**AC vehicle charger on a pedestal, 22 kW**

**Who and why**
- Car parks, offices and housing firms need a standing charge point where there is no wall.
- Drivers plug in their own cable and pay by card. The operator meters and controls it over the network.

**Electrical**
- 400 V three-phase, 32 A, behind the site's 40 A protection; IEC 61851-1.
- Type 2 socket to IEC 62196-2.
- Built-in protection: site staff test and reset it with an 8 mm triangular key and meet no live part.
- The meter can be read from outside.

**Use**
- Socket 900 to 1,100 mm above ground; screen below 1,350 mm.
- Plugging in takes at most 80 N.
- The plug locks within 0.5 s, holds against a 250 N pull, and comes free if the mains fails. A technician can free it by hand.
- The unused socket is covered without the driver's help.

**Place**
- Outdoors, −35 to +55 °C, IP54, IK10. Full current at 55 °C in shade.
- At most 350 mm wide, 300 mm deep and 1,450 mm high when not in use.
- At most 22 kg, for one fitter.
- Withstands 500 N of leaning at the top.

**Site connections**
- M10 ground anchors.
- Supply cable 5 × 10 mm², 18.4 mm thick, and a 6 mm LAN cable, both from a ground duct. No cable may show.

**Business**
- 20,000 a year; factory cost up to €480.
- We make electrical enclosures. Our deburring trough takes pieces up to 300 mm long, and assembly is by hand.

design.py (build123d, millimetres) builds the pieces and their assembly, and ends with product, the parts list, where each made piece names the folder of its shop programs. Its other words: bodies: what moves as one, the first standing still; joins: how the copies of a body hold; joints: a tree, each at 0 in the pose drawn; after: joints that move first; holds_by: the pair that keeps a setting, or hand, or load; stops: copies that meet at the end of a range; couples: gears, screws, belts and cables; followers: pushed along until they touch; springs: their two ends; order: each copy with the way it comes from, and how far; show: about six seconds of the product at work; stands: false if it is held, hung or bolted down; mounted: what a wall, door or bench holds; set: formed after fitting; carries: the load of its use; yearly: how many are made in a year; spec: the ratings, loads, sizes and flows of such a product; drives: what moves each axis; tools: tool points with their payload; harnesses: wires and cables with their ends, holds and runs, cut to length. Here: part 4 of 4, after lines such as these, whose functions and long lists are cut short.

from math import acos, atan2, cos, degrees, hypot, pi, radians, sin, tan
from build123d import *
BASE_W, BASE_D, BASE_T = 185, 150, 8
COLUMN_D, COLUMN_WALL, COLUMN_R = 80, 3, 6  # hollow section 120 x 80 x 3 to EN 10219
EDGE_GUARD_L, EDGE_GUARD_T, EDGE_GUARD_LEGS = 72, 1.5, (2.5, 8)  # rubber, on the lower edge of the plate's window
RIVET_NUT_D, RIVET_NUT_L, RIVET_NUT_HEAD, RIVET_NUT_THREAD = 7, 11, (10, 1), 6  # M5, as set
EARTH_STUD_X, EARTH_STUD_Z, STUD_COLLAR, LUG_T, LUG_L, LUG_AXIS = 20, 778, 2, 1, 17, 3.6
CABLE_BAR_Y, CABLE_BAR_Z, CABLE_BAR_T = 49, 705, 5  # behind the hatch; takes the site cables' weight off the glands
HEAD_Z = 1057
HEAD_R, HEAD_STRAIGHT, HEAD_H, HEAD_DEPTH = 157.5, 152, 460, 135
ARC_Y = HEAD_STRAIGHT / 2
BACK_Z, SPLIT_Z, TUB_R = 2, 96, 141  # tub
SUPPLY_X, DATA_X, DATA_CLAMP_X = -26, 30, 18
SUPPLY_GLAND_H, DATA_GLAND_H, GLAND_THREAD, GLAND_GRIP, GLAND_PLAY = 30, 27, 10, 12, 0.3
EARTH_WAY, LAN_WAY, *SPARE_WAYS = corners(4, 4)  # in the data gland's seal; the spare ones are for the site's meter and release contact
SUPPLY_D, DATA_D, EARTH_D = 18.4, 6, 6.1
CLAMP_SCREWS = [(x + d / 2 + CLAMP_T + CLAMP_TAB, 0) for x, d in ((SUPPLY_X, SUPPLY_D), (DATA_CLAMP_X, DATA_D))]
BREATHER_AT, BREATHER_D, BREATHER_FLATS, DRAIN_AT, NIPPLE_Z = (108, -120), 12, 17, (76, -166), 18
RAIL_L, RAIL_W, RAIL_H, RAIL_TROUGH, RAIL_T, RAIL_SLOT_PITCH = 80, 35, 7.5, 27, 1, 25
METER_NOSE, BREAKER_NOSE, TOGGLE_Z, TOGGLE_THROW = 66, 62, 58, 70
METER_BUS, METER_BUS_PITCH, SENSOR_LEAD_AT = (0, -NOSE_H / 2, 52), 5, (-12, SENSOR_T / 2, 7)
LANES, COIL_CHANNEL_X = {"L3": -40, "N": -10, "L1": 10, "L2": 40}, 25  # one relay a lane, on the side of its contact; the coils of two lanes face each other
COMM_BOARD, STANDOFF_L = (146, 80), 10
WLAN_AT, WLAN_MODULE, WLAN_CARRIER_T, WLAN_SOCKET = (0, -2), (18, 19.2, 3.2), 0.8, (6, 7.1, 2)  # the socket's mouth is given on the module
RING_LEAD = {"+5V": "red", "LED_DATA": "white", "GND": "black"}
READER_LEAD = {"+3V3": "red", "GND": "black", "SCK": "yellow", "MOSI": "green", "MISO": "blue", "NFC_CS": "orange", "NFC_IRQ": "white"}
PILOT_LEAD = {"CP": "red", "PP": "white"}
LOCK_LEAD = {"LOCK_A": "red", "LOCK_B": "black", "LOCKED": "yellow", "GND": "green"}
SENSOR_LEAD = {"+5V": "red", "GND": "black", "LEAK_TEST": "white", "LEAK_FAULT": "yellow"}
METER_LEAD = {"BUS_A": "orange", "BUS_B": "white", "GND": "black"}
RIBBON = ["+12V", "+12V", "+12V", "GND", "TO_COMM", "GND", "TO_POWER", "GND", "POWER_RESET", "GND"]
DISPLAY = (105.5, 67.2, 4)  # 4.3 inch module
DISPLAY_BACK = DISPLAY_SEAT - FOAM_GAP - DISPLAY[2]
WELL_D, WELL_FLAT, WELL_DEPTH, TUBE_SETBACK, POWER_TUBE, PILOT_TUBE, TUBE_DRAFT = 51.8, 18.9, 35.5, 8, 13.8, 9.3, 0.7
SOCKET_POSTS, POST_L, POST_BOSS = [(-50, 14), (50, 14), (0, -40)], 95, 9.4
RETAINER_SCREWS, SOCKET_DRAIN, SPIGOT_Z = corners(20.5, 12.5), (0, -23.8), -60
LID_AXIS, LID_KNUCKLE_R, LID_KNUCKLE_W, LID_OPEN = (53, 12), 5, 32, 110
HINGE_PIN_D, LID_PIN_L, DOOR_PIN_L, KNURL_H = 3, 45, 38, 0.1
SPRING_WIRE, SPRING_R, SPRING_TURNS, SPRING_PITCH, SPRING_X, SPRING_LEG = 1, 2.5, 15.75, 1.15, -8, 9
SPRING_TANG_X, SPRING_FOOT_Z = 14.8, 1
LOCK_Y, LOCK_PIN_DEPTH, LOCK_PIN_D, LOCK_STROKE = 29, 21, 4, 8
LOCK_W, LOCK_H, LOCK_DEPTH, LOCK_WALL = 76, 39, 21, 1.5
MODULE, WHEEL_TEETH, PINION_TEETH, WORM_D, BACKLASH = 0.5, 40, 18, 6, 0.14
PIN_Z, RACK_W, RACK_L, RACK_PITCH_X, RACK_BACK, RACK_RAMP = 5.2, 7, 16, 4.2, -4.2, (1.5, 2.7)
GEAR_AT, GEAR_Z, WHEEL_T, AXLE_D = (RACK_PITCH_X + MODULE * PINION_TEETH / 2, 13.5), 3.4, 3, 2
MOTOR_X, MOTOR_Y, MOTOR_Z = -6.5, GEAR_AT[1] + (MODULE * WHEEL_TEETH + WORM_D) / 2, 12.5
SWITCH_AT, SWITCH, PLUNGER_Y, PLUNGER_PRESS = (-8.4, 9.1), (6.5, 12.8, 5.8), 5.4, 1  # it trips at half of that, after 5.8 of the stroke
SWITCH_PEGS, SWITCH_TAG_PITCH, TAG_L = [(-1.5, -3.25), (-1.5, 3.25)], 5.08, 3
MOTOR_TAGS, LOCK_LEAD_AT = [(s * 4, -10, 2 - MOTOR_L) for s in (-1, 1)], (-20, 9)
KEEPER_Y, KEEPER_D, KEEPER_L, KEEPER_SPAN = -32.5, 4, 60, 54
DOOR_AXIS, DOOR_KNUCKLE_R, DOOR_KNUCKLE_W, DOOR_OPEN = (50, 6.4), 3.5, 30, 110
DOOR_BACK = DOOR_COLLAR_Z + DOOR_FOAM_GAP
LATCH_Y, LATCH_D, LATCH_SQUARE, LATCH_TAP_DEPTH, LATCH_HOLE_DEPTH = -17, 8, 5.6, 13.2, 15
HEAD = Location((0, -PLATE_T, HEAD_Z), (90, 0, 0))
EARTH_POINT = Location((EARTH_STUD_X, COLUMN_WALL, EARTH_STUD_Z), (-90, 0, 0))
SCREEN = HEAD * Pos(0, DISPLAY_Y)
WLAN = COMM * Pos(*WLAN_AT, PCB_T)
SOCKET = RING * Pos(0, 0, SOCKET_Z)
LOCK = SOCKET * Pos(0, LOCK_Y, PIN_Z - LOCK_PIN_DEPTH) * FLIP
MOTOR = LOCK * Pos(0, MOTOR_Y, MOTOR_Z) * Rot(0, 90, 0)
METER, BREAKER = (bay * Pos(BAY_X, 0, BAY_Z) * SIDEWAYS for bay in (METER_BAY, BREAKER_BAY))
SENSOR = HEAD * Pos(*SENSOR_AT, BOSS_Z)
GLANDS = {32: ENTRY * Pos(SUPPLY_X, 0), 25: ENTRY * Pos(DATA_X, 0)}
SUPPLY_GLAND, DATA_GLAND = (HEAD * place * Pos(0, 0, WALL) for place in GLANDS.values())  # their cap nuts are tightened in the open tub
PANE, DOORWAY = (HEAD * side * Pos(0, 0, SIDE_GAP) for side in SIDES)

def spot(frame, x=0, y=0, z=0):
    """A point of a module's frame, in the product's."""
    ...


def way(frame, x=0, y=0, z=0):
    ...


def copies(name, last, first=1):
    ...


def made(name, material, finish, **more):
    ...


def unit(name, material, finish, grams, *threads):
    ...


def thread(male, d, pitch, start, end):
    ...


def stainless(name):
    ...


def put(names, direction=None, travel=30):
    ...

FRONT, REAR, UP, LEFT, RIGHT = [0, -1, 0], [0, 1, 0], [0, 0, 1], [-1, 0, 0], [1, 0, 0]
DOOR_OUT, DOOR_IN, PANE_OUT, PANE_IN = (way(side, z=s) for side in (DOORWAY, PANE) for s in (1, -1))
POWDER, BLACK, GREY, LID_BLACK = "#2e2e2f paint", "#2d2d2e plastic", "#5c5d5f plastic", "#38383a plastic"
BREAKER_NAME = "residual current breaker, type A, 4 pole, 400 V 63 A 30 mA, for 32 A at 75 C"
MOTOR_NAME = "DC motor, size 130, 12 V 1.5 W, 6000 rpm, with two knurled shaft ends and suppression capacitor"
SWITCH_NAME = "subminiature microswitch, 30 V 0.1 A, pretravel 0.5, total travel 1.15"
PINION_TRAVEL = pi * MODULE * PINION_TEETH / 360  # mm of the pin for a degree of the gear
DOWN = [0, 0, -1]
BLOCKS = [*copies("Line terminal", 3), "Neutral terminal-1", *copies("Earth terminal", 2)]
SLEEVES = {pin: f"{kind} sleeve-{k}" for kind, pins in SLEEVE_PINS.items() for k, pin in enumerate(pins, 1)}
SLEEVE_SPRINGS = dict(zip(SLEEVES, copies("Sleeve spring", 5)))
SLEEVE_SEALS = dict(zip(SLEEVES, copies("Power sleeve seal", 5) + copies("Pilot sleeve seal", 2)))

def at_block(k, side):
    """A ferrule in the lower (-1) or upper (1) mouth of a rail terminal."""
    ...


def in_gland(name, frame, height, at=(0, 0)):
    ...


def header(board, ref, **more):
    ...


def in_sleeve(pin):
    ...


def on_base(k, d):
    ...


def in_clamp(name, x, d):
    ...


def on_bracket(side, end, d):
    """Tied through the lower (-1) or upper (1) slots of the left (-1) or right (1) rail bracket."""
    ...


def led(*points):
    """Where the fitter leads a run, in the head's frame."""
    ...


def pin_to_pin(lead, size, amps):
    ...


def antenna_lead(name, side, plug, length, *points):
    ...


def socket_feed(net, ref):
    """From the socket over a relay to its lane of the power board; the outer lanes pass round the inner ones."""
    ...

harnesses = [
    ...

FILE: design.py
    {"name": "Board earth", "after": "Bracket screw-1", "ends": {"a": at_block(5, 1), "b": header("Power", "J9", out=LEFT)},
     "holds": {"lower": on_bracket(-1, -1, 3), "upper": on_bracket(-1, 1, 3)},
     "runs": [["a", 68, "lower", 61, "upper", 120, *led((-54, 110, 34), (-80, 134, 28)), "b"]],
     "wires": [["PE>GND", "a.1", "b.1", "1.5 mm2 green-yellow"]]},
    {"name": "Sensor lead", "after": "Sensor screw-1",
     "ends": {"a": {"on": "Leakage sensor-1", "by": "lead", "at": spot(SENSOR, *SENSOR_LEAD_AT), "out": UP, "row": RIGHT, "pitch": 1.2},
              "b": header("Power", "J12")},
     "holds": {"lower": on_bracket(1, -1, 3.6), "upper": on_bracket(1, 1, 3.6)},
     "runs": [{"via": ["a", 88, *led((54, -45, 40)), "lower", 61, "upper", 42, "b"], "cover": "sleeve"}],
     "wires": pin_to_pin(SENSOR_LEAD, "AWG26 {}", 0.04)},
    {"name": "Meter bus", "after": "Bracket screw-1",
     "ends": {"a": {"on": "Energy meter-1", "by": "ferrule", "at": spot(METER, *METER_BUS), "out": UP, "row": FRONT, "pitch": METER_BUS_PITCH},
              "b": header("Power", "J13")},
     "runs": [{"via": ["a", 135, *led((108, 82, 47), (82, 85, 47), (45, 86, 46)), "b"], "cover": "twisted"}],
     "wires": pin_to_pin(METER_LEAD, "AWG24 {} PTFE", 0.02)},
    {"name": "LAN", "after": "Earth nut-1",  # its plug is crimped on once the cable is through the gland
     "ends": {"site": {"by": "open", "at": [DATA_CLAMP_X, COLUMN_D / 2, BASE_T / 2], "out": UP},
              "jack": header("Communication", "J5", out=RIGHT, fitted_in_place=True)},
     "holds": {"gland": in_gland("Data gland-1", DATA_GLAND, DATA_GLAND_H, LAN_WAY), "clamp": in_clamp("Data clamp-1", DATA_CLAMP_X, DATA_D),
               "lower": on_base(1, DATA_D), "upper": on_base(2, DATA_D)},
     "runs": [["site", 703, "clamp", 243, "gland", 150, *led((80, -112, 80)), "lower", 48, "upper", 195, *led((108, 30, 114), (128, 100, 88)), "jack"]],
     "cables": [{"kind": "Cat6", "d": DATA_D, "from": "site", "to": "jack"}]},

    # On the cover
    {"name": "Display tail", "after": "Communication board screw-1",
     "ends": {"a": {"on": "Display-1", "by": "lead", "at": spot(SCREEN, 0, -DISPLAY[1] / 2, DISPLAY_BACK + 1), "out": DOWN, "row": LEFT},
              "b": header("Communication", "J2", out=DOWN)},
     "runs": [["a", 30, "b"]], "cables": [{"kind": "FFC 40-way 0.5 pitch", "from": "a", "to": "b", "amps": 0.05}]},
    {"name": "Reader lead", "after": "Reader screw-1", "ends": {"a": header("Communication", "J3"), "b": header("Reader", "J1")},
     "runs": [["a", 50, "b"]], "wires": pin_to_pin(READER_LEAD, "AWG26 {}", 0.2)},
    {"name": "Ring lead", "after": "Ring screw-1", "ends": {"a": header("Communication", "J4"), "b": header("Ring", "J1")},
     "holds": {"lower": on_base(3, 3), "upper": on_base(4, 3)},
     "runs": [["b", 80, "lower", 86, "upper", 112, "a"]], "wires": pin_to_pin(RING_LEAD, "AWG24 {}", 0.4)},
    antenna_lead("LTE", -1, header("Communication", "J6", exit=LEFT), 120, (-84, 120, 120), (-70, 141, 104)),
    antenna_lead("WLAN", 1, {"on": "WLAN module-1", "by": "U.FL", "at": spot(WLAN, *WLAN_SOCKET), "out": REAR, "exit": UP},
                 146, (80, 94, 116), (52, 108, 103), (22, 136, 104), (4, 146, 106)),

    # The socket comes with its wires, whose far ends are made off once they are through the retainer; all are connected in the open tub
    *[socket_feed(net, f"J{k}") for k, net in enumerate(LANES, 5)],
    {"name": "Socket signals", "after": "Post screw-1",  # the lock's plug goes on once its wires are through the lock cover
     "ends": {"pilot": header("Power", "J10", fitted_in_place=True), "lock": header("Power", "J11", fitted_in_place=True),
              **{pin: in_sleeve(pin) for pin in PILOT_LEAD},
              **{net: {"on": "Lock motor case-1", "by": "solder", "at": spot(MOTOR, x, y - TAG_L + 1, MOTOR_X + z), "out": way(MOTOR, z=1), "after": "@motor"}
                 for net, (x, y, z) in zip(LOCK_LEAD, MOTOR_TAGS)},
              **{net: {"on": "Lock switch-1", "by": "solder", "out": REAR, "after": "@motor",
                       "at": spot(LOCK, SWITCH_AT[0] - SWITCH[0] / 2 - TAG_L + 1, SWITCH_AT[1] - k * SWITCH_TAG_PITCH, LOCK_WALL + SWITCH[2] / 2)}
                 for k, net in enumerate(("LOCKED", "GND"))}},
     "holds": {"fork": {"at": spot(HEAD, -32, 62, 62), "along": DOWN}, "tie": on_base(5, 5),
               "exit": {"by": "glue", "on": "Lock cover-1", "at": spot(LOCK, *LOCK_LEAD_AT, LOCK_DEPTH + LOCK_WALL / 2), "along": REAR, "after": "Lock cover-1"}},
     "runs": [["pilot", 42, "fork"], ["lock", 46, "fork"], {"via": ["fork", 135, *led((28, 30, 80)), "tie"], "cover": "sleeve"},
              *[["tie", 68, pin] for pin in PILOT_LEAD], ["tie", 42, *led((14, -36, 77)), "exit"],
              *[["exit", length, net] for net, length in zip(LOCK_LEAD, (15, 20, 20, 20))]],
     "wires": [*[[pin, f"pilot.{k}", f"{pin}.1", f"0.5 mm2 {colour}", 0.02] for k, (pin, colour) in enumerate(PILOT_LEAD.items(), 1)],
               *[[net, f"lock.{k}", f"{net}.1", f"AWG26 {colour}", 0.3] for k, (net, colour) in enumerate(LOCK_LEAD.items(), 1)]]},

    {"name": "Socket earth", "after": "Post screw-1",
     "ends": {"block": {**at_block(4, 1), "fitted_in_place": True}, "sleeve": in_sleeve("PE")},
     "runs": [["block", 145, *led((-52, -40, 42), (-18, -38, 36), (0, -60, 42)), "sleeve"]],
     "wires": [["PE", "block.1", "sleeve.1", "6 mm2 green-yellow silicone"]]},
    {"name": "Socket drain", "after": "Post screw-1",  # each end goes 10 over its nipple and takes a cable tie; drawn from tip to tip
     "ends": {"socket": {"on": "Socket body-1", "by": "fitting", "at": spot(SOCKET, *SOCKET_DRAIN, SPIGOT_Z), "out": REAR, "after": "Retainer screw-1"},
              "outlet": {"on": "Rear tub-1", "by": "fitting", "at": spot(HEAD, *DRAIN_AT, NIPPLE_Z), "out": FRONT}},
     "runs": [["socket", 145, *led((30, -104, 42), (66, -128, 48)), "outlet"]],
     "cables": [{"kind": "silicone hose 7x5", "d": 7, "from": "socket", "to": "outlet"}]},

    # Only this and the LAN cable go to the cover; both unplug with the cover held 100 off
    {"name": "Ribbon", "after": "Earth nut-1", "ends": {"a": header("Power", "J14", exit=UP), "b": header("Communication", "J1", exit=UP)},
     "runs": [{"via": ["a", 225, *led((0, 204, 28), (0, 204, 52), (0, 135, 52), (0, 135, 76), (0, 190, 76), (0, 190, 98)), "b"], "dressed": True}],
     "cables": [{"kind": "ribbon 10-way", "from": "a", "to": "b",
                 "cores": [[net, str(k), str(k), "grey", 0.4 if net in ("+12V", "GND") else 0.01] for k, net in enumerate(RIBBON, 1)]}]},
]

product = {
    "name": "AC EV charger on pedestal, 22 kW, Type 2 socket",
    "yearly": 20000,
    # "foam" is closed-cell EPDM, and the polycarbonates are UV-stabilised, the light ring's also opal
    "pieces": {
        **made("Base plate", "mild steel S235", POWDER),
        **made("Column", "mild steel S235", POWDER),
        **made("Cable bar", "mild steel S235", POWDER, threads=[thread(False, 5, 0.8, [x, y, 0], [x, y, CABLE_BAR_T]) for x, y in CLAMP_SCREWS]),
        **made("Column cap", "mild steel S235", POWDER),
        **made("Head plate", "mild steel S235", POWDER),
        **made("Hatch", "galvanised steel DX51D", POWDER),
        **made("Hatch gasket", "foam", "black rubber"),
        **made("Rear tub", "PC V0", BLACK),
        **made("Main gasket", "silicone", "grey rubber"),
        **made("Entry gasket", "foam", "black rubber"),
        **made("Side gasket", "foam", "black rubber"),
        **made("Meter window", "PC", "clear"),
        **made("Door frame", "PC V0", BLACK),
        **made("Breaker door", "PC V0", BLACK),
        **made("Door gasket", "foam", "black rubber"),
        **made("Latch spindle", "zinc", "chrome"),
        **made("Latch cam", "stainless steel 304", "stainless steel"),
        **made("Rail bracket", "galvanised steel DX51D", "zinc steel"),
        **made("Power board", "FR4", "green plastic"),
        **made("Front cover", "PC V0", GREY),
        **made("Trim frame", "PC V0", BLACK),
        **made("Display window", "PC", "clear"),
        **made("Display foam", "foam", "black rubber"),
        **made("Display bracket", "galvanised steel DX51D", "zinc steel"),
        **made("Communication board", "FR4", "green plastic"),
        **made("Reader board", "FR4", "green plastic"),
        **made("Light ring", "PC", "#f2f6ff plastic"),
        **made("Ring board", "FR4", "white plastic"),
        **made("Socket body", "PA6-GF30 V0", "black plastic"),
        **made("Earth sleeve", "brass C360", "silver"),
        **made("Power sleeve", "brass C360", "silver"),
        **made("Pilot sleeve", "brass C360", "silver"),
        **made("Sleeve spring", "stainless spring steel 301", "stainless steel", flexible=True),
        **made("Contact retainer", "PA6-GF30 V0", "black plastic"),
        **made("Socket seal", "foam", "black rubber"),
        **made("Socket gasket", "foam", "black rubber"),
        **made("Lid flange", "PC V0", BLACK),
        **made("Lid seal", "rubber EPDM", "black rubber"),
        **made("Socket lid", "PC V0", LID_BLACK),
        **made("Lid spring", "stainless spring steel 301", "stainless steel"),
        **made("Lock case", "PBT-GF30 V0", "black plastic"),
        **made("Lock cover", "PBT-GF30 V0", "black plastic"),
        **made("Lock worm", "brass C360", "brass"),
        **made("Lock gear", "PA6", "#d8d2b8 plastic"),
        **made("Lock rack", "acetal (POM)", "white plastic"),
        **made("Release wheel", "PA6", "red plastic"),
        **made("Lock pin", "stainless steel 304", "stainless steel"),
        "Energy meter": unit("MID energy meter, three-phase, 400 V 63 A, for 32 A at 75 C, Modbus, 4 modules", "PC", "light grey plastic", 350),
        "Breaker": unit(BREAKER_NAME, "PA6", "light grey plastic", 375),
        "Breaker toggle": unit(BREAKER_NAME, "PA6", "blue plastic", 3),
        "Shunt trip": unit("shunt trip for the residual current breaker, 12 to 60 V, 1 module", "PA6", "light grey plastic", 90),
        "Line terminal": unit("rail terminal block 10 mm2, 800 V 57 A, grey", "PA6", "grey plastic", 17),
        "Neutral terminal": unit("rail terminal block 10 mm2, 800 V 57 A, blue", "PA6", "blue plastic", 17),
        "Earth terminal": unit("rail earth terminal block 10 mm2, green-yellow, bonded to its rail", "PA6", "#8fb81e plastic", 29),
        "Bonding terminal": unit("rail earth terminal block 4 mm2, push-in, green-yellow, bonded to its rail", "PA6", "#8fb81e plastic", 14),
        "End stop": unit("end clip for DIN rail 35", "PA6", "grey plastic", 5),
        "DIN rail": unit("DIN rail 35 x 7.5, slotted, EN 60715, 80 long", "galvanised steel DX51D", "zinc steel", 28),
        "Bay rail": unit("DIN rail 35 x 7.5, slotted, EN 60715, 105 long", "galvanised steel DX51D", "zinc steel", 37),
        "Leakage sensor": unit("residual current sensor, 6 mA DC, 5 V 0.2 W, with test winding", "PBT-GF30", "black plastic", 45),
        "Display": unit("TFT display 4.3 inch, 480 x 272, 3.3 V 0.8 W, wide temperature, to 85 C", "glass", "#1c7c9c plastic", 55),
        "WLAN module": unit("processor and WLAN module ESP32-S3-WROOM-1U-N8, 3.3 V 0.5 W", "FR4", "tin", 2),
        "WLAN antenna": unit("adhesive antenna 2.4 GHz with U.FL lead", "PET", "black plastic", 2),
        "LTE antenna": unit("adhesive antenna LTE with U.FL lead", "PET", "black plastic", 2),
        "Supply gland": unit("cable gland M32 x 1.5, IP68, grips 15 to 21", "PA6", "black plastic", 32, thread(True, 32, 1.5, 0, -GLAND_THREAD)),
        "Data gland": unit("cable gland M25 x 1.5, IP68, with seal 4 x 6 and two blanking pins", "PA6", "black plastic", 19, thread(True, 25, 1.5, 0, -GLAND_THREAD)),
        "Supply gland nut": unit("gland locknut M32 x 1.5", "PA6", "black plastic", 5, thread(False, 32, 1.5, 0, 6)),
        "Data gland nut": unit("gland locknut M25 x 1.5", "PA6", "black plastic", 3.5, thread(False, 25, 1.5, 0, 6)),
        "Tie anchor": unit("screw-fixed cable tie anchor 19 x 9.5", "PA6", "white plastic", 0.5),
        "Tie base": unit("self-adhesive cable tie base 13 x 13", "PA6", "white plastic", 0.3),
        "Breather vent": unit("screw-in membrane vent M12 x 1.5, IP68", "PA6", "black plastic", 2.5, thread(True, BREATHER_D, 1.5, 0, -GLAND_THREAD)),
        "Breather nut": unit("gland locknut M12 x 1.5", "PA6", "black plastic", 0.8, thread(False, BREATHER_D, 1.5, 0, 5)),
        "Lock motor case": unit(MOTOR_NAME, "steel DC01", "zinc steel", 16),
        "Lock motor shaft": unit(MOTOR_NAME, "stainless steel 420", "stainless steel", 1),
        "Lock switch": unit(SWITCH_NAME, "PBT-GF30", "black plastic", 0.6),
        "Lock switch plunger": unit(SWITCH_NAME, "acetal (POM)", "red plastic", 0.03),
        "Standoff": unit("hexagon standoff M3 x 10, male-female", "brass C360", "brass", 2,
                         thread(True, 3, 0.5, 0, -6), thread(False, 3, 0.5, STANDOFF_L, STANDOFF_L - 7)),
        "Socket post": unit("insulating hexagon standoff M4 x 95, male-female, with brass threads", "PA6-GF30", "black plastic", 9,
                            thread(True, 4, 0.7, 0, -6), thread(False, 4, 0.7, POST_L, POST_L - 7)),
        "Lock buffer": {"bought": "FOOT 5x3"},
        "Earth stud": unit("earthing weld stud M6 x 16 with collar", "stainless steel 304", "stainless steel", 5.5, thread(True, 6, 1, STUD_COLLAR, 16)),
        "Earth lug": unit("crimp ring lug M6 for 10 mm2, DIN 46234", "copper", "tin", 2.5),
        "Earth washer": stainless("ISO7089 M6"),
        "Toothed lock washer": unit("toothed lock washer DIN 6797 A 6.4", "stainless steel 304", "stainless steel", 0.3),
        "Earth nut": stainless("ISO4032 M6"),
        "Supply clamp": unit("lined cable clamp DIN 3016, 18 x 12, M5", "stainless steel 304", "stainless steel", 8),
        "Data clamp": unit("lined cable clamp DIN 3016, 6 x 12, M5", "stainless steel 304", "stainless steel", 4),
        "Edge guard": unit(f"self-adhesive edge protection channel for 3 mm sheet, {EDGE_GUARD_L} long", "rubber EPDM", "black rubber", 2),
        "Clamp screw": stainless("ISO7380 M5x8"),
        "Hatch rivet nut": {**unit("blind rivet nut M5, flat head, knurled, grip 0.5 to 3.5", "stainless steel 304", "stainless steel", 2.3,
                                   thread(False, 5, 0.8, RIVET_NUT_THREAD - RIVET_NUT_L, -RIVET_NUT_L)), "set": True},
        "Hatch screw": stainless("ISO7380 M5x16"),
        "Mounting washer": stainless("ISO7089 M6"),
        "Mounting screw": stainless("ISO7380 M6x16"),
        "Cover screw": unit("button head security screw M4 x 12, hexalobular T20 with pin", "stainless steel 304", "stainless steel", 1.5, thread(True, 4, 0.7, 0, -12)),
        "Bracket screw": stainless("ISO7380 M4x8"),
        "Post screw": stainless("ISO7380 M4x10"),
        "Post washer": stainless("ISO7089 M4"),
        "Side screw": stainless("ISO7380 M3x8"),
        "Latch screw": unit("button head screw M4 x 12 with nylon locking patch", "stainless steel 304", "stainless steel", 1.5, thread(True, 4, 0.7, 0, -12)),
        "Rail screw": stainless("ISO7380 M4x6"),
        "Communication board screw": {"bought": "ISO7045 M3x6"},
        **{f"{name} screw": {"bought": "TAPPING 2.9x9.5"} for name in ("Power board", "Sensor", "Anchor", "Reader", "Ring", "Retainer", "Lock cover", "Lock")},
        "Terminal rail screw": {"bought": "TAPPING 4x10"},
        "Socket screw": stainless("TAPPING 2.9x9.5"),
        "Mounting insert": {"bought": "INSERT M6x12"},
        "Cover insert": {"bought": "INSERT M4x6"},
        "Bracket insert": {"bought": "INSERT M4x6"},
        "Post insert": {"bought": "INSERT M4x6"},
        "Side insert": {"bought": "INSERT M3x6"},
        "Display insert": {"bought": "INSERT M3x6"},
        "Door pin": stainless(f"knurled hinge pin {HINGE_PIN_D} x {DOOR_PIN_L}"),
        "Keeper pin": stainless(f"knurled pin {KEEPER_D} x {KEEPER_L}"),
        "Lid pin": stainless(f"knurled hinge pin {HINGE_PIN_D} x {LID_PIN_L}"),
        "Gear axle": stainless("ISO2338 2x20"),
        **{f"{name} seal": {"bought": f"ORING {size}", "material": "rubber EPDM"}
           for name, size in (("Latch", "8x2.5"), ("Lock pin", "4x1.5"), ("Power sleeve", "8x1.5"), ("Pilot sleeve", "4x1.5"),
                              ("Supply gland", "32x2.5"), ("Data gland", "25x2.5"), ("Breather", "12x2.5"))},
    },
    "bodies": {
        "frame": ["Base plate-1"],
        "socket lid": ["Socket lid-1", "Lid seal-1"],
        "lock bolt": ["Lock rack-1", "Lock pin-1"],
        "lock gear": ["Lock gear-1"],
        "lock rotor": ["Lock motor shaft-1", "Lock worm-1", "Release wheel-1"],
        "switch plunger": ["Lock switch plunger-1"],
        "breaker door": ["Breaker door-1", "Door gasket-1", "Latch seal-1"],
        "door latch": ["Latch spindle-1", "Latch cam-1", "Latch screw-1"],
        "breaker toggle": ["Breaker toggle-1"],
    },
    "joins": [
        # MAG fillet welds and one drawn-arc stud, all before the dip primer and the powder coat; stud and bar are welded through the hatch
        *[[name, "Column-1", "weld"] for name in ("Earth stud-1", "Cable bar-1", "Base plate-1", "Column cap-1", "Head plate-1")],
        *[[name, "Column-1", "stake"] for name in copies("Hatch rivet nut", 6)],  # set after coating
        # Heat-set inserts: their knurls are melted in, not pressed
        *[[name, "Rear tub-1", "press"] for name in copies("Mounting insert", 4) + copies("Cover insert", 8) + copies("Post insert", 3) + copies("Bracket insert", 8)],
        *[[name, "Front cover-1", "press"] for name in copies("Display insert", 4)],
        *[[name, "Meter window-1", "press"] for name in copies("Side insert", 4)],
        *[[name, "Door frame-1", "press"] for name in copies("Side insert", 8, 5)],
        # Bonded all round with elastic sealant, or self-adhesive; drawn without the bond's thickness
        *[[name, "Rear tub-1", "glue"] for name in ("Entry gasket-1", *copies("Side gasket", 2), *copies("Tie base", 2))],
        *[[name, "Front cover-1", "glue"]
          for name in ("Display window-1", "Light ring-1", "Display foam-1", "WLAN antenna-1", "LTE antenna-1", *copies("Tie base", 4, 3))],
        ["Tie base-5", "Lock cover-1", "glue"],
        ["Lock buffer-1", "Lock case-1", "glue"],
        ["Socket seal-1", "Socket body-1", "glue"],
        ["Socket gasket-1", "Lid flange-1", "glue"],
        ["Hatch gasket-1", "Column-1", "glue"],
        ["Edge guard-1", "Head plate-1", "glue"],
        ["Door gasket-1", "Breaker door-1", "glue"],
        ["Lid seal-1", "Socket lid-1", "glue"],
        ["Trim frame-1", "Front cover-1", "snap"],
        ["WLAN module-1", "Communication board-1", "solder"],  # reflowed with the board's other parts
        *[[name, rail, "clamp"] for name, rail in zip(copies("End stop", 4), (*copies("Bay rail", 2), "DIN rail-1", "DIN rail-1"))],
        *[[spring, SLEEVES[pin], "snap"] for pin, spring in SLEEVE_SPRINGS.items()],
        # These five hold by their knurls
        ["Lid pin-1", "Lid flange-1", "press"],
        ["Door pin-1", "Door frame-1", "press"],
        ["Keeper pin-1", "Door frame-1", "press"],
        ["Lock worm-1", "Lock motor shaft-1", "press"],
        ["Release wheel-1", "Lock motor shaft-1", "press"],
        ["Lock rack-1", "Lock pin-1", "overmould"],
    ],
    "joints": [
        {"name": "socket lid", "type": "hinge", "on": "frame", "moves": "socket lid", "at": spot(SOCKET, 0, *LID_AXIS), "axis": LEFT, "range": [0, LID_OPEN]},
        {"name": "plug lock", "type": "slide", "on": "frame", "moves": "lock bolt", "at": spot(LOCK, 0, 0, PIN_Z), "axis": way(LOCK, y=-1),
         "range": [0, LOCK_STROKE]},
        {"name": "lock gear", "type": "hinge", "on": "frame", "moves": "lock gear", "at": spot(LOCK, *GEAR_AT, MOTOR_Z), "axis": way(LOCK, z=1)},
        {"name": "lock motor", "type": "hinge", "on": "frame", "moves": "lock rotor", "at": spot(MOTOR, z=MOTOR_X), "axis": way(MOTOR, z=1)},
        {"name": "lock switch", "type": "slide", "on": "frame", "moves": "switch plunger", "axis": way(LOCK, x=-1), "range": [0, PLUNGER_PRESS],
         "at": spot(LOCK, SWITCH_AT[0] + SWITCH[0] / 2, PLUNGER_Y, LOCK_WALL + SWITCH[2] / 2)},
        {"name": "breaker door", "type": "hinge", "on": "frame", "moves": "breaker door", "at": spot(DOORWAY, 0, *DOOR_AXIS),
         "axis": way(DOORWAY, x=-1), "range": [0, DOOR_OPEN], "after": {"door latch": 90}, "holds_by": "hand"},
        {"name": "door latch", "type": "hinge", "on": "breaker door", "moves": "door latch", "at": spot(DOORWAY, 0, LATCH_Y, DOOR_BACK), "axis": DOOR_OUT,
         "range": [0, 90], "holds_by": ["Latch seal-1", "Latch spindle-1"]},
        {"name": "breaker toggle", "type": "hinge", "on": "frame", "moves": "breaker toggle", "at": spot(BREAKER, z=TOGGLE_Z), "axis": way(BREAKER, x=1),
         "range": [0, TOGGLE_THROW], "holds_by": ["Breaker toggle-1", "Breaker-1"]},
    ],
    "stops": [
        {"joint": "socket lid", "at": 0, "between": ["Lid seal-1", "Lid flange-1"]},
        {"joint": "socket lid", "at": LID_OPEN, "between": ["Socket lid-1", "Lid flange-1"]},
        {"joint": "plug lock", "at": 0, "between": ["Lock pin-1", "Lock buffer-1"]},
        {"joint": "plug lock", "at": LOCK_STROKE, "between": ["Lock rack-1", "Lock case-1"]},
        {"joint": "breaker door", "at": 0, "between": ["Door gasket-1", "Door frame-1"]},
        {"joint": "breaker door", "at": DOOR_OPEN, "between": ["Breaker door-1", "Door frame-1"]},
        {"joint": "door latch", "at": 0, "between": ["Latch cam-1", "Breaker door-1"]},
        {"joint": "door latch", "at": 90, "between": ["Latch cam-1", "Breaker door-1"]},
    ],
    # The motor drives the gear, and the gear the pin; listed from the pin back, since its stroke sets their turns
    "couples": [
        {"follows": "lock gear", "drive": "plug lock", "ratio": 1 / PINION_TRAVEL, "between": ["Lock gear-1", "Lock rack-1"]},
        {"follows": "lock motor", "drive": "lock gear", "ratio": WHEEL_TEETH, "between": ["Lock worm-1", "Lock gear-1"]},
    ],
    "followers": [{"joint": "lock switch", "between": ["Lock switch plunger-1", "Lock rack-1"], "toward": -1}],
    "springs": [{"copy": "Lid spring-1",
                 "from": ["frame", spot(SOCKET, -SPRING_X, LID_AXIS[0] - SPRING_R, SPRING_FOOT_Z)],
                 "to": ["socket lid", spot(SOCKET, -SPRING_TANG_X, LID_AXIS[0] - SPRING_LEG, LID_AXIS[1] - SPRING_R)]}],
    # On the store's 11.3 V: 2.4 mN m (stalled 8.5) x 40 x 0.35 on the pinion's 4.5 mm, against 4 N of seal and switch; 5500 rpm gives 65 mm/s.
    # Locking, the switch has the bridge brake the motor 2.2 ahead of the stop. Unlocking is timed, and ends on the buffer, which gives 0.7
    # and holds the teeth's load to 30 N. The worm holds the pin unpowered.
    "drives": [{"joint": "plug lock", "by": ["Lock motor case-1", "Lock motor shaft-1"], "rated": 7.4, "peak": 26, "speed": 65, "brake": False}],
    # The socket carries the driver's plug and the hanging part of its cable
    "tools": [{"on": "Socket body-1", "at": spot(SOCKET, z=-TUBE_SETBACK), "payload_kg": 1.5}],
    # The plug is pushed in, and is pulled while it is locked
    "carries": [{"on": ["Socket body-1"], "newtons": 100, "way": REAR}, {"on": ["Socket body-1"], "newtons": 300, "way": FRONT}],
    "harnesses": harnesses,
    "stands": False,
    "mounted": ["Base plate-1"],
    "order": [
        {"group": "pedestal", "steps": [
            put("Column-1"), put("Earth stud-1", REAR, 90), put("Cable bar-1", UP, 550), put("Base plate-1", DOWN), put("Column cap-1", UP),
            put("Head plate-1", FRONT), put(copies("Hatch rivet nut", 6), REAR), {"put": ["Edge guard-1"], "path": [[0, 0, 15], [0, -30, 0]]}]},
        {"group": "bolt", "steps": [put("Lock pin-1"), put("Lock rack-1", UP)]},  # the rack is moulded round the pin
        {"group": "motor", "steps": [
            put(["Lock motor case-1", "Lock motor shaft-1"]), put("Lock worm-1", way(MOTOR, z=1)), put("Release wheel-1", way(MOTOR, z=-1))]},
        {"group": "lock", "steps": [
            put("Lock case-1"), put("Lock buffer-1", REAR), put(["Lock switch-1", "Lock switch plunger-1"], REAR), put("@bolt", REAR),
            put("Gear axle-1", REAR), put("Lock gear-1", REAR), put("@motor", REAR), put("Lock cover-1", REAR), put(copies("Lock cover screw", 2), REAR),
            put("Tie base-5", REAR)]},
        *[{"group": f"{pin} contact", "steps": [put(SLEEVES[pin]), *(put(rings[pin], FRONT, 40) for rings in (SLEEVE_SEALS, SLEEVE_SPRINGS) if pin in rings)]}
          for pin in SLEEVES],
        {"group": "socket", "steps": [
            put("Socket body-1"), *[put(f"@{pin} contact", REAR, 60) for pin in SLEEVES], put("Contact retainer-1", REAR),
            put(copies("Retainer screw", 4), REAR), put("Lock pin seal-1", UP), put("Socket seal-1", FRONT),
            {"put": ["@lock"], "path": [[0, 0, 10], [0, 60, 0]]}, put(copies("Lock screw", 2), REAR, 60)]},
        {"group": "sprung lid", "steps": [put("Socket lid-1"), {"put": ["Lid spring-1"], "path": [[3, 0, 0], [0, 30, 0]]}, put("Lid seal-1", REAR)]},
        {"group": "lid flange", "steps": [put("Lid flange-1"), put("Socket gasket-1", FRONT, 40)]},
        {"group": "pane", "steps": [put("Meter window-1"), put(copies("Side insert", 4), PANE_IN)]},
        {"group": "door frame", "steps": [put("Door frame-1"), put(copies("Side insert", 8, 5), DOOR_IN)]},
        {"group": "door", "steps": [
            put("Latch spindle-1"), put("Latch seal-1", DOOR_IN), put("Breaker door-1", DOOR_IN), put("Latch cam-1", DOOR_IN), put("Latch screw-1", DOOR_IN),
            put("Door gasket-1", DOOR_IN), put("@door frame", DOOR_IN), put(["Door pin-1", "Keeper pin-1"], way(DOORWAY, x=1), 70)]},
        {"group": "meter bay", "steps": [
            put("Rail bracket-1"), put("Bay rail-1", RIGHT), put(copies("Rail screw", 2), RIGHT), put("Energy meter-1", FRONT, 110),
            put("Bonding terminal-1", FRONT, 40), put("End stop-1", FRONT)]},
        {"group": "breaker bay", "steps": [
            put("Rail bracket-2"), put("Bay rail-2", LEFT), put(copies("Rail screw", 4, 3), LEFT), put(["Breaker-1", "Breaker toggle-1"], FRONT, 110),
            put("Shunt trip-1", FRONT, 40), put("Bonding terminal-2", FRONT), put("End stop-2", FRONT)]},
        {"group": "communication", "steps": [put("Communication board-1"), put("WLAN module-1", REAR)]},
        {"group": "cover", "steps": [
            put("Front cover-1"), put(copies("Display insert", 4), REAR, 50), put("Display window-1", FRONT), put("Display foam-1", REAR, 50),
            put("Display-1", REAR, 50), put("Display bracket-1", REAR, 50), put(copies("Standoff", 4), REAR, 50),
            put("@communication", REAR), put(copies("Communication board screw", 4), REAR),
            put("Reader board-1", REAR, 50), put(copies("Reader screw", 4), REAR, 50),
            put(["WLAN antenna-1", "LTE antenna-1", *copies("Tie base", 4, 3)], REAR, 50),
            put("Light ring-1", FRONT), put("Ring board-1", REAR), put(copies("Ring screw", 4), REAR, 50)]},
        {"group": "tub", "steps": [
            put("Rear tub-1"), put(copies("Mounting insert", 4), REAR), put(copies("Cover insert", 8), FRONT), put(copies("Post insert", 3), FRONT, 100),
            put(copies("Bracket insert", 8), FRONT, 100),
            put("Breather seal-1", REAR), put("Breather vent-1", REAR), put("Breather nut-1", FRONT, 100), put(copies("Tie base", 2), LEFT),
            put("DIN rail-1", FRONT, 90), put(copies("Terminal rail screw", 2), FRONT, 100),
            *[{"put": [name], "path": [[RAIL_L, 0, 0], [0, -90, 0]]} for name in ["End stop-3", "Bonding terminal-3", *BLOCKS, "End stop-4"]],
            put(["Supply gland seal-1", "Data gland seal-1"], way(DATA_GLAND, z=1), 140), put(["Supply gland-1", "Data gland-1"], way(DATA_GLAND, z=1), 140),
            # The pocket's sides keep the locknuts from turning
            {"put": ["Supply gland nut-1", "Data gland nut-1"], "path": [way(DATA_GLAND, z=-8), [0, 50, 0]]},
            put("Power board-1", FRONT, 90), put(copies("Power board screw", 6), FRONT, 100), put("@meter bay", FRONT, 100), put("@breaker bay", FRONT, 100),
            put(copies("Bracket screw", 8), FRONT, 100),
            put("Leakage sensor-1", FRONT, 90), put(copies("Sensor screw", 2), FRONT, 100), put("Tie anchor-1", FRONT, 90), put("Anchor screw-1", FRONT, 100),
            put("Side gasket-1", PANE_OUT), put("@pane", PANE_OUT), put(copies("Side screw", 4), PANE_IN, 15),
            put("Side gasket-2", DOOR_OUT), put("@door", DOOR_OUT), put(copies("Side screw", 8, 5), DOOR_IN, 15),
            put(copies("Socket post", 3), FRONT, 110), put("@socket", FRONT, 60), put(copies("Post washer", 3), FRONT), put(copies("Post screw", 3), FRONT),
            put("@lid flange", FRONT), put(copies("Socket screw", 4), FRONT), put("@sprung lid", FRONT), put("Lid pin-1", RIGHT, 100),
            put("Main gasket-1", FRONT), put("Entry gasket-1", REAR)]},
        put("@pedestal"), put("@tub", FRONT), put(copies("Mounting washer", 4), REAR, 100), put(copies("Mounting screw", 4), REAR, 100),
        put("Earth lug-1", REAR, 90), put("Earth washer-1", REAR, 90), put("Toothed lock washer-1", REAR, 90), put("Earth nut-1", REAR, 90),
        put("@cover", FRONT, 60), put(copies("Cover screw", 8), FRONT, 70), put("Trim frame-1", FRONT, 70),
        # The clamps are bent open and shut round their cables
        {"put": ["Supply clamp-1"], "path": [[3, 0, 0], [0, 50, 0]]}, put("Data clamp-1", REAR, 50), put(copies("Clamp screw", 2), REAR, 50),
        put("Hatch gasket-1", REAR), put("Hatch-1", REAR), put(copies("Hatch screw", 6), REAR),
    ],
    "show": [
        {"move": {"socket lid": LID_OPEN}, "seconds": 1.2},
        {"move": {"plug lock": LOCK_STROKE}, "seconds": 0.6},
        {"light": True, "seconds": 0.8},
        {"move": {"plug lock": 0}, "seconds": 0.6},
        {"move": {"socket lid": 0}, "seconds": 0.7},
        {"move": {"door latch": 90}, "seconds": 0.4},
        {"move": {"breaker door": DOOR_OPEN}, "seconds": 0.7},
        {"move": {"breaker toggle": TOGGLE_THROW}, "seconds": 0.3},
        {"move": {"breaker toggle": 0}, "seconds": 0.3},
        {"move": {"breaker door": 0}, "seconds": 0.6},
        {"move": {"door latch": 0}, "seconds": 0.3},
    ],
    "spec": {
        "size": [2 * HEAD_R, None, HEAD_Z + ARC_Y + HEAD_R],
        "grams": 19000,
        "volts": 400, "amps": 32, "hz": 50, "watts": 22000, "ka": 6, "bil_kv": 4, "watts_lost": 35, "cooling": "AN", "ip": "IP54",
        "use": "outdoor", "celsius": [-35, 55], "ambient": 55,
        "mates": [
            ["Socket body-1", "type 2 female", spot(SOCKET, z=-TUBE_SETBACK), FRONT],
            ["DIN rail-1", "DIN rail"], ["Energy meter-1", "DIN foot"], ["Breaker-1", "DIN foot"],
            *[["Rear tub-1", f"gland hole M{d}", spot(HEAD * place), way(HEAD * place, z=-1)] for d, place in GLANDS.items()],
            ["Rear tub-1", f"gland hole M{BREATHER_D}", spot(HEAD, *BREATHER_AT, BACK_Z), REAR],
            ["Earth stud-1", "stud M6", spot(EARTH_POINT, z=STUD_COLLAR), REAR],
        ],
        "swap": {"pull": FRONT, "grip": "Rear tub-1", "release": "four mounting screws", "live": False, "tools": True},  # the head, once its cables are off
    },
}
